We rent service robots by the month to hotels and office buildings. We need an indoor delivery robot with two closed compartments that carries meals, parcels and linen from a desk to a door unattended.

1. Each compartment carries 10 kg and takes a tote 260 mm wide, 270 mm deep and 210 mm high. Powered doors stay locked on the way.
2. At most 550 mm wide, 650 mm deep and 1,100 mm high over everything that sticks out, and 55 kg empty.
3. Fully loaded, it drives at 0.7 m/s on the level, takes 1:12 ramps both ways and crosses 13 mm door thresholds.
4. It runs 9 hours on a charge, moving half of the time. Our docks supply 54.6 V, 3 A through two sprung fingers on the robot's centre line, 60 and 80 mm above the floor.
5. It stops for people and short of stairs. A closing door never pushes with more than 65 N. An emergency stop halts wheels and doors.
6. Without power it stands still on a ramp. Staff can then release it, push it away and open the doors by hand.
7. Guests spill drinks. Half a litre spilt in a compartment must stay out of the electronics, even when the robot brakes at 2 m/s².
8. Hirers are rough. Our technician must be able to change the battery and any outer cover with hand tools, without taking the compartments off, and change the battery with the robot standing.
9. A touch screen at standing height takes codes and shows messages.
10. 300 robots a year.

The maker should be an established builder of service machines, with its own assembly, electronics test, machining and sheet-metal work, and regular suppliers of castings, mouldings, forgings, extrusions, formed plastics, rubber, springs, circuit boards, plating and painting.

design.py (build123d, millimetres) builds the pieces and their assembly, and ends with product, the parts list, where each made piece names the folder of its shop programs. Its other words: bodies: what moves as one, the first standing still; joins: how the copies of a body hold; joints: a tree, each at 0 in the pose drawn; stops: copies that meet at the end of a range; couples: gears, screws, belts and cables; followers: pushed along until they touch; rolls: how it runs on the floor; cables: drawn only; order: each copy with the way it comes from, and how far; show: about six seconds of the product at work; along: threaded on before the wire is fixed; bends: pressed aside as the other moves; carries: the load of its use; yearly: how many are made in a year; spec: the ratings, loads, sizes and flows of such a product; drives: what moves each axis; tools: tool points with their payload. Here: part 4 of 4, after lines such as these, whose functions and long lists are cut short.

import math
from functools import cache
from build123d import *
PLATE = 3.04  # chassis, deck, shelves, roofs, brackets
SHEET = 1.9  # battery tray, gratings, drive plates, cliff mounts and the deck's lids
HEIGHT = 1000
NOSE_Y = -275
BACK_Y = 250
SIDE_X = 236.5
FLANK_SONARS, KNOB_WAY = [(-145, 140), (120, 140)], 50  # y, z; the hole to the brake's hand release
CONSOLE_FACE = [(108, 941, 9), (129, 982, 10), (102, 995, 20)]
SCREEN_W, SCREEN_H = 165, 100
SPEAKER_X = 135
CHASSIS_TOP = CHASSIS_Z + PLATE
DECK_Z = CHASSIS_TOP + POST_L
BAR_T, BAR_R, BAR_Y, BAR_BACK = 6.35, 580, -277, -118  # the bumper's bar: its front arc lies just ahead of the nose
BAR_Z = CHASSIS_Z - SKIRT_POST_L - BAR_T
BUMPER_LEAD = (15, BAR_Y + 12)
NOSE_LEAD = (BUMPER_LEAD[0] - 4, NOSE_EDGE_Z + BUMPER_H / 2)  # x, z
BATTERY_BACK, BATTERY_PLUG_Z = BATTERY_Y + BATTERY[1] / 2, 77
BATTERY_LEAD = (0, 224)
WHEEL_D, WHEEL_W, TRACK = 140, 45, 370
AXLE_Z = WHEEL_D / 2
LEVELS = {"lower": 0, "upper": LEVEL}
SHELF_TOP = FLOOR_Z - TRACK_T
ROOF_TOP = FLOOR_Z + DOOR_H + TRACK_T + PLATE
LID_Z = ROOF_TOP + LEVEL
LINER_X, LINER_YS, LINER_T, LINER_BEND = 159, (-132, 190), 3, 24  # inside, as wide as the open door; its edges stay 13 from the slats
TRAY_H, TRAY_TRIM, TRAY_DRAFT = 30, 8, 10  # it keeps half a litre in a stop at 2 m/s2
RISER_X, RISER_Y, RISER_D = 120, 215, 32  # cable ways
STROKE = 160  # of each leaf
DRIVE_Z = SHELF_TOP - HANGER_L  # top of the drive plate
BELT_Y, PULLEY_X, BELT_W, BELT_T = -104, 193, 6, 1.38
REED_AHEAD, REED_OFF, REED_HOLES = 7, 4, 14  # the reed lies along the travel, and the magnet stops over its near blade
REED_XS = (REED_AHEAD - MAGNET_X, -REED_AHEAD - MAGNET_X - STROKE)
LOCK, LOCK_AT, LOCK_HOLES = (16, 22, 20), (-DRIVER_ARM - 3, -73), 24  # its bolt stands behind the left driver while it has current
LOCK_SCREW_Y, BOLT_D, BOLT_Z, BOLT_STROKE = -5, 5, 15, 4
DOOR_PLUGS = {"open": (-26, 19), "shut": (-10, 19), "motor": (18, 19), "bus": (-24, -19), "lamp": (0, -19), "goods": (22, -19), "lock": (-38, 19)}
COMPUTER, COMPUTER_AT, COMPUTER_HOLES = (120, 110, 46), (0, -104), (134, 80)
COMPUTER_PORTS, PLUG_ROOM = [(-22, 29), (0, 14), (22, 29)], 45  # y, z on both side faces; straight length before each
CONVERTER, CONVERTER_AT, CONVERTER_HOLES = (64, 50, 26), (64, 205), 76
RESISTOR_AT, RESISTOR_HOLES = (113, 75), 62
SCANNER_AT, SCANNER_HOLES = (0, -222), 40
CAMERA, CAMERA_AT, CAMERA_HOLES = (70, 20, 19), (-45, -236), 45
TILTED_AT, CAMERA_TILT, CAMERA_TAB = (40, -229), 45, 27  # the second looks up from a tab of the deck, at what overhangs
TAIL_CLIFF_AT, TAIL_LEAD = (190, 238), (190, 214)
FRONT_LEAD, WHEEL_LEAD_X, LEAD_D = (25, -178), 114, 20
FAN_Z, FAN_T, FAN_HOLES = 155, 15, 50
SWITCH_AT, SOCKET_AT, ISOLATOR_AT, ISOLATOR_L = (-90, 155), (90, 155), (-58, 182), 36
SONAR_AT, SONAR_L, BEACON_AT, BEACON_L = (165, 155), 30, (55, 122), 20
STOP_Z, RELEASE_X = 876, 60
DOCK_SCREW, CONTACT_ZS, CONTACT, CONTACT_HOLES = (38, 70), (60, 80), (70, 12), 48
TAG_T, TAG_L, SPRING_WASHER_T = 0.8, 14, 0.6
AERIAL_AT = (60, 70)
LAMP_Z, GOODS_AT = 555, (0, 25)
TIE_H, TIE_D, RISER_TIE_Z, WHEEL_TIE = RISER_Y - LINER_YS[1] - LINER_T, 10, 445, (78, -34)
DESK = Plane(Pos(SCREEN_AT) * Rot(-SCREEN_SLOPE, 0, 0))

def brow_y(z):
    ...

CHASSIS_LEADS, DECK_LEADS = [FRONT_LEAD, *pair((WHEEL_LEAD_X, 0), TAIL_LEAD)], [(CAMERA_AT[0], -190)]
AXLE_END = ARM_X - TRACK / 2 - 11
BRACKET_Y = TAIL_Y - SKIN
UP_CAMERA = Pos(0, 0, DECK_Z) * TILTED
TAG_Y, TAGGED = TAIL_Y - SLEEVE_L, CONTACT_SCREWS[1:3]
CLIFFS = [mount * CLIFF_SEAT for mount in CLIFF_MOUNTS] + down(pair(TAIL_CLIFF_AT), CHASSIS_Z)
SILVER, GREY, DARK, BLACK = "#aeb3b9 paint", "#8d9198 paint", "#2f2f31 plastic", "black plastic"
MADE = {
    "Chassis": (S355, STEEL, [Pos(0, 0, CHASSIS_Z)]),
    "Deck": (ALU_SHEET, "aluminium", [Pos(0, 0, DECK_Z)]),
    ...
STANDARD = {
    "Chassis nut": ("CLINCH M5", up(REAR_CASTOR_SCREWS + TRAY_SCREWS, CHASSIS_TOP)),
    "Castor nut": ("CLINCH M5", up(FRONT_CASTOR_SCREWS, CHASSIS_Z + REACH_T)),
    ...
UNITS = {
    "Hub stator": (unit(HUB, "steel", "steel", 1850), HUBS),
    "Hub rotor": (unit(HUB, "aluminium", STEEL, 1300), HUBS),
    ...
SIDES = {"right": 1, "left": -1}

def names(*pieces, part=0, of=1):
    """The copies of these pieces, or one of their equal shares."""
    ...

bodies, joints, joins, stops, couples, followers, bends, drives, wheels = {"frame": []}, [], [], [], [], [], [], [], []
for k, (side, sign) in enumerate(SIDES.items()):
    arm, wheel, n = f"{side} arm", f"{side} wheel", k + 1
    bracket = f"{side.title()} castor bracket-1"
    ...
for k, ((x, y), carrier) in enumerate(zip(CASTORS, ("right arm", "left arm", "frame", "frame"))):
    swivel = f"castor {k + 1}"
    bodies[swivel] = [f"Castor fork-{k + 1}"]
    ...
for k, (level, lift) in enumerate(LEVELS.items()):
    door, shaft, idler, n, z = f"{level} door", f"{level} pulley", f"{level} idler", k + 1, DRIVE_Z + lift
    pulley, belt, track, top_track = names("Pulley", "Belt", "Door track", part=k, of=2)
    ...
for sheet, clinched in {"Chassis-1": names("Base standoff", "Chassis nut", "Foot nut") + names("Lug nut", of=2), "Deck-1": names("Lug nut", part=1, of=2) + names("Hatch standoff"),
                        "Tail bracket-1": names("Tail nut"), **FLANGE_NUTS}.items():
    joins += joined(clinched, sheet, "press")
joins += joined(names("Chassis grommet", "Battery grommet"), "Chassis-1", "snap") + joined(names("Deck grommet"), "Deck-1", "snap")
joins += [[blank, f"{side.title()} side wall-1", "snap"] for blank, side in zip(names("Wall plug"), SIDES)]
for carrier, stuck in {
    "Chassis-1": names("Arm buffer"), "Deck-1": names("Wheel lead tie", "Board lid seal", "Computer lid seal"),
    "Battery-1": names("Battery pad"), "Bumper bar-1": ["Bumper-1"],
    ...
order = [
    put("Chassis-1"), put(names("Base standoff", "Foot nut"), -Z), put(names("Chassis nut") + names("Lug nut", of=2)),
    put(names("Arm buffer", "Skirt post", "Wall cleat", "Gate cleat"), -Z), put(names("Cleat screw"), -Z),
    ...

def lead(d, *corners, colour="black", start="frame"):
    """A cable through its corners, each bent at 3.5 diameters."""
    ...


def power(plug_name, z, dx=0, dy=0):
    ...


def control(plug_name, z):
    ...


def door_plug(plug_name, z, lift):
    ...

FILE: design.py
def port(sign, k):
    """From a socket in the computer's side, straight out past its plug."""
    y, z = COMPUTER_AT[1] + COMPUTER_PORTS[k][0], CHASSIS_TOP + COMPUTER_PORTS[k][1]
    return [(sign * (COMPUTER[0] / 2 + out), y, z) for out in (-6, PLUG_ROOM + 18)]


def over(way, z):
    """A way, and from its end straight up."""
    return [*way, (*way[-1][:2], z)]


def riser(x, y, *zs):
    return [(x, y, z) for z in zs]


def to_battery(x, z):
    """Down through the grommet to the pack's sockets."""
    return [*riser(x, BATTERY_LEAD[1], z, BATTERY_PLUG_Z), (x, BATTERY_BACK - 6, BATTERY_PLUG_Z)]


def from_axle(sign, turn, z):
    """One of the five leads in the axle's bore, out and up through the chassis grommet."""
    u, v = 2.3 * math.cos(math.radians(turn)), 2.3 * math.sin(math.radians(turn))
    return [(sign * (TRACK / 2 + AXLE_END), u, AXLE_Z + v), *riser(sign * (WHEEL_LEAD_X + v), u, AXLE_Z + v, z + u)]


def slack(sign, turn):
    """A wheel lead with the loop that takes up the arm's travel, and its way through the tie."""
    way = from_axle(sign, turn, DECK_Z - TIE_H)
    out, z = abs(way[-1][0]) - WHEEL_LEAD_X, way[-1][2]
    x, y = sign * (WHEEL_TIE[0] - out), WHEEL_TIE[1]
    return [*way, (way[-1][0], y - 34 - out, z), (x, y - 34 - out, z), (x, y + 16, z)]


# Rails
#   48 V battery, 15 Ah, 35 A for seconds: through the isolator, a 30 A breaker in the tail that is pulled from outside, to the power board;
#     charged at 54.6 V, 3 A from the contacts or the socket through diodes and F4 (5 A).
#   48 V logic, 1.5 A: F2 (5 A); feeds the release button and, through the power switch, the logic converter and both channels of the stop button.
#   48 V drive, 11 A rated, 33 A peak: DC relays K1 and K2 (40 A) in series, each held by one channel of the stop button; K3 switches the precharge across K2;
#     feeds each hub motor through F5 or F6 (15 A), an XT30 plug and 1.5 mm2 wires, and through F3 (3 A) the brakes and the door converter.
#   12 V, 5 A: logic converter to the control board; from there to the fan and the computer, which feeds scanner, cameras and screen.
#   24 V, 3 A: door converter to the control board; from there with CAN to both door boards. 5 V and 3.3 V are made on each board.
# Run time: 648 Wh usable. Under way 73 W: logic 42, wheels 18, relays 6, brakes held at half voltage 4, door boards and a lock 3. Parked, with the relays open, 42 W.
# Speed: the controller allows 0.8 m/s ahead, 0.5 m/s on ramps and over sills, 0.1 m/s where the scanner sees something near, and 0.1 m/s astern; it turns the robot round to cross sills ahead.
# Stop button: either channel, like the bumper, drops the wheel drives' enable line, and they stop in 0.4 s; each channel also holds a transistor in the doors' 24 V supply, on the control board, so a moving door stops too. The relays' capacitors
#   run down after 0.6 s or more, which cuts wheels and doors and lets the brakes fall. They fall too on any loss of power:
#   6 N m each, against 2.0 on a 1:12 ramp. The release button lifts them while it is held, so that the robot can be pushed.
# Without power: each brake is turned off by its knob, behind the side wall's plug; the door locks fall open, and the leaves are pulled apart on their slip hubs.
# Hub motors: own drive and encoder; power and brake leads to the power board, a lead with CAN and the 24 V enable line to the control board, a lead to the braking resistor.
# Sense lead, power board to control board: volts of pack, dock, both stop channels and behind each relay; commands for K1, K2, K3 and the brakes.
# Door motors and their encoders: DRV8871 on the door board, six-way lead. Door switches, lock, lamp and goods sensor: door board.
# The CAN bus is terminated on the control board and in the computer; the battery reports its charge, current and temperature on it.
# Bumper and fan, and the four cliff sensors, sonars and beacon receivers with their 5 V pulses: control board. Scanner, cameras, aerial and screen: computer. Speakers and crown lamp: screen.
# Within a lead's reach, sockets of one family and pole count carry the same voltages on the same pins.
CONVERTER_FRONT = CONVERTER_AT[1] - CONVERTER[1] / 2
ISOLATOR_Y = BRACKET_Y - PLATE - ISOLATOR_L + 5  # its terminals
SCREEN_EDGE, SCREEN_PLUG = DESK.from_local_coords((0, -SCREEN_H / 2, -7)), DESK.from_local_coords((40, -30, -10))
CROWN_Z = CONSOLE_FACE[-1][1] - 3
cables = [
    lead(4, *power("switch", SWITCH_AT[1]), (SWITCH_AT[0], 215, SWITCH_AT[1]), (SWITCH_AT[0], BRACKET_Y - 34, SWITCH_AT[1])),
    lead(4, *power("socket", SOCKET_AT[1]), (SOCKET_AT[0], 225, SOCKET_AT[1]), (SOCKET_AT[0], BRACKET_Y - 18, SOCKET_AT[1])),
    lead(4, *power("stop", 172), *riser(-RISER_X - 2.4, RISER_Y + 1, 172, 830), *riser(0, RISER_Y, 830, STOP_Z - 10), colour="yellow"),
    lead(2.5, (10, RISER_Y, STOP_Z), (RELEASE_X, RISER_Y, STOP_Z), (RELEASE_X, BACK_Y - 22, STOP_Z), colour="yellow"),  # two cores of the stop lead
    lead(2.8, *power("sense", 135), *control("sense", 135)[::-1], colour="grey"),
    lead(3, *control("battery", 147), *to_battery(9, 147), colour="grey"),
    lead(4, *power("battery", 150, dy=-3.6), *to_battery(3, 150)),
    lead(4, (ISOLATOR_AT[0] + 10, ISOLATOR_Y, ISOLATOR_AT[1]), *to_battery(-3, ISOLATOR_AT[1]), colour="red"),
    lead(4, *power("battery", 150, dy=3.6), *riser(ISOLATOR_AT[0], ISOLATOR_Y, 150, ISOLATOR_AT[1] - 12), colour="red"),
    lead(4.5, *control("computer", 166), *over(port(-1, 2), 166)[::-1]),
    lead(2.5, *control("fan", 137), (27, 236, 137), (27, BRACKET_Y - PLATE - FAN_T, 137)),
    lead(2.5, *control("bumper", 150), *riser(*FRONT_LEAD, 150, 60), *riser(*BUMPER_LEAD, 60, BAR_Z + 2), (BUMPER_LEAD[0], BAR_Y, BAR_Z + 2)),
    lead(2.5, (NOSE_LEAD[0], NOSE_Y, NOSE_LEAD[1]), *riser(NOSE_LEAD[0], BUMPER_LEAD[1], NOSE_LEAD[1], BAR_Z + 2), (NOSE_LEAD[0], BAR_Y, BAR_Z + 2)),  # from edge to edge
    lead(4, (0, SCANNER_AT[1] + 30, 113), (0, -174, 113), (-123, -168, 120), *port(-1, 1)[::-1]),
    lead(4, (CAMERA_AT[0], CAMERA_AT[1] + CAMERA[1] / 2, 194), *riser(*DECK_LEADS[0], 194, 128), (-123, -170, 128), *port(-1, 0)[::-1]),
    lead(4, *[(UP_CAMERA * Pos(0, CAMERA[1] / 2 + v, CAMERA[2] / 2)).position for v in (0, 50)], (TILTED_AT[0], -180, 128), (123, -170, 128), *port(1, 0)[::-1]),
    lead(5, *over(port(1, 1), 174), *riser(RISER_X - 1.8, RISER_Y, 174, LID_Z + 14), (SCREEN_PLUG.X, SCREEN_PLUG.Y, LID_Z + 14), SCREEN_PLUG, colour="grey"),
    lead(3, *over(port(1, 2), 168), *riser(RISER_X + 2.8, RISER_Y, 168, LID_Z + 7), (AERIAL_AT[0], AERIAL_AT[1] + 45, LID_Z + 7), (AERIAL_AT[0], AERIAL_AT[1] + 25, LID_Z + 7)),
    lead(2.5, *riser(0, brow_y(CROWN_Z), CROWN_Z + 1.3, SCREEN_EDGE.Z), SCREEN_EDGE),
]
for (side, sign), colour, rail, z, cliff in zip(SIDES.items(), ("red", "black"), ("24 V", "12 V"), CONTACT_ZS, CLIFFS):
    arm, x = f"{side} arm", sign * CONVERTER_AT[0]
    cables += [
        lead(2.2, *power("dock", 145, dx=2 * sign), *riser(3 * sign, BATTERY_LEAD[1] + 9, 145, 70), *[(sign * 62, y, 70) for y in (233, 249)],  # a loop lets the gate come off
             (0, 242, z), (0, TAG_Y - 2, z), (sign * (CONTACT_HOLES / 2 - TAG_L), TAG_Y - 2, z), colour=colour),
        *[lead(2.4, *slack(sign, turn), *power(f"{side} wheel", 150, dy=dy)[::-1], colour=core, start=arm) for turn, dy, core in ((0, 2.5, "red"), (72, -2.5, "black"))],
        lead(2.8, *slack(sign, 144), *control(f"{side} wheel", 160)[::-1], start=arm),
        lead(2, *slack(sign, 216), *power(f"{side} brake", 153)[::-1], colour="yellow", start=arm),
        lead(2.5, *from_axle(sign, 288, 111), (sign * RESISTOR_AT[0], RESISTOR_AT[1] - 25, 111), colour="blue", start=arm),
        lead(3.5, *power(rail, 150), *riser(x + 10 * sign, CONVERTER_FRONT - 16, 150, 110), (x + 10 * sign, CONVERTER_FRONT, 110)),
        lead(3.5, *control(rail, 140), *riser(x + 22 * sign, CONVERTER_FRONT - 16, 140, 110), (x + 22 * sign, CONVERTER_FRONT, 110)),
        lead(2.5, *control(f"{side} cliff", 152), (sign * 45, -150, 152), *[(cliff * Pos(0, v, 5)).position for v in (-18, -8)]),
        lead(2.5, *control(f"{side} tail cliff", 142), *riser(sign * TAIL_LEAD[0], TAIL_LEAD[1], 142, 86), (sign * TAIL_CLIFF_AT[0], TAIL_CLIFF_AT[1] - 8, 86)),
        *[lead(2.5, *control(f"{side} {end} flank", 172), (sign * 60, y - 20, 172),  # a loop lets the side wall come off
               *[(sign * (SIDE_X - SONAR_L - u), y - v, height) for u, v in ((100, 0), (60, 35), (25, 0), (0, 0))])
          for end, (y, height) in zip(("front", "rear"), FLANK_SONARS)],
        lead(2.5, *control(f"{side} sonar", 148), *[(sign * SONAR_AT[0], BRACKET_Y - SONAR_L - v, SONAR_AT[1]) for v in (20, 0)]),
        lead(2.5, *control(f"{side} beacon", 133), (sign * BEACON_AT[0], 230, 133), *[(sign * BEACON_AT[0], BRACKET_Y - BEACON_L - v, BEACON_AT[1]) for v in (8, 0)]),
        lead(2.5, *[DESK.from_local_coords((sign * u, 0, -7)) for u in (SCREEN_W / 2, SPEAKER_X - 21)]),
    ]
for (level, lift), dx, z in zip(LEVELS.items(), (8, 2.1), (160, 166)):
    motor_z, switch_z, goods_z = DRIVE_Z - SHEET - 12.5 + lift, DRIVE_Z + 3 + lift, ROOF_TOP - PLATE - 3
    cables += [
        lead(4.5, *control(f"{level} door", z), *riser(dx - RISER_X, RISER_Y + 1.2, z, 365 + lift), *door_plug("bus", 365, lift)[::-1]),
        lead(4, *door_plug("motor", 350, lift), *riser(RISER_X - 8, RISER_Y, 350 + lift, motor_z), (PULLEY_X - 100, BELT_Y, motor_z), (PULLEY_X - 72.5, BELT_Y, motor_z)),
        *[lead(2.5, *door_plug(plug_name, top, lift), *riser(way_x - RISER_X, RISER_Y - 8, top + lift, 266 + lift),
               (x, -44, 266 + lift), (x, -58, 271 + lift), (x, -66, switch_z), (x, BELT_Y + REED_OFF + 7, switch_z))
          for plug_name, x, way_x, top in zip(("shut", "open"), REED_XS, (4, 0), (340, 346))],
        lead(2.5, *door_plug("lock", 334, lift), *riser(-4 - RISER_X, RISER_Y - 8, 334 + lift, 266 + lift),
             *[(LOCK_AT[0] - u, y, height) for u, y, height in ((30, -44, 266 + lift), (30, -58, 271 + lift), (30, -66, switch_z + 4), (LOCK[0] / 2, -66, switch_z + 4))]),
        lead(2.5, *door_plug("lamp", LAMP_Z, lift), (DOOR_PLUGS["lamp"][0], LINER_YS[1], LAMP_Z + lift)),
        lead(2.5, *door_plug("goods", goods_z, lift), (DOOR_PLUGS["goods"][0], 150, goods_z + lift), (GOODS_AT[0], GOODS_AT[1] + 7, goods_z + lift)),
    ]

pieces = {
    **{name: {"folder": name.lower().replace(" ", "_"), "material": material, "finish": finish} for name, (material, finish, _) in MADE.items()},
    **{name: {"bought": standard} for name, (standard, _) in STANDARD.items()},
    **{name: entry for name, (entry, _) in UNITS.items()},
}
for twin, folder in {"Header": "sill", "Shoulder post": "skirt_post", "Gate cleat": "wall_cleat"}.items():
    pieces[twin]["folder"] = folder
for cover in ("Right side wall", "Left side wall"):  # painted on the outside only
    pieces[cover]["inside"] = DARK

LOCK_DOORS, UNLOCK_DOORS = ({"move": {f"{level} lock": at for level in LEVELS}, "seconds": 0.1} for at in (BOLT_STROKE, 0))
product = {
    "name": "Two-compartment indoor delivery robot",
    "yearly": 300,
    "pieces": pieces,
    "bodies": bodies,
    "joins": joins,
    "joints": joints,
    "stops": stops,
    "couples": couples,
    "followers": followers,
    "bends": bends,
    "drives": drives,
    "rolls": {"along": [0, -1, 0], "wheels": wheels},
    "tools": [{"on": f"Grating-{k + 1}", "at": [0, 15, SHELF_TOP + TRAY_H + lift], "payload_kg": 10} for k, lift in enumerate(LEVELS.values())],
    "carries": [{"on": [grating], "newtons": 100} for grating in names("Grating")],
    "cables": cables,
    "order": order,
    "show": [LOCK_DOORS, {"move": {"roll": 400}, "seconds": 1.5}, UNLOCK_DOORS,
             {"move": {"upper door": STROKE}, "seconds": 2},
             {"move": {"upper door": 0, "lower door": STROKE}, "seconds": 2},
             {"move": {"lower door": 0}, "seconds": 2},
             LOCK_DOORS, {"move": {"roll": 0}, "seconds": 1.5}],
    "spec": {"size": [None, None, HEIGHT], "grams": 50000, "volts": 48, "run_hours": 9},
}
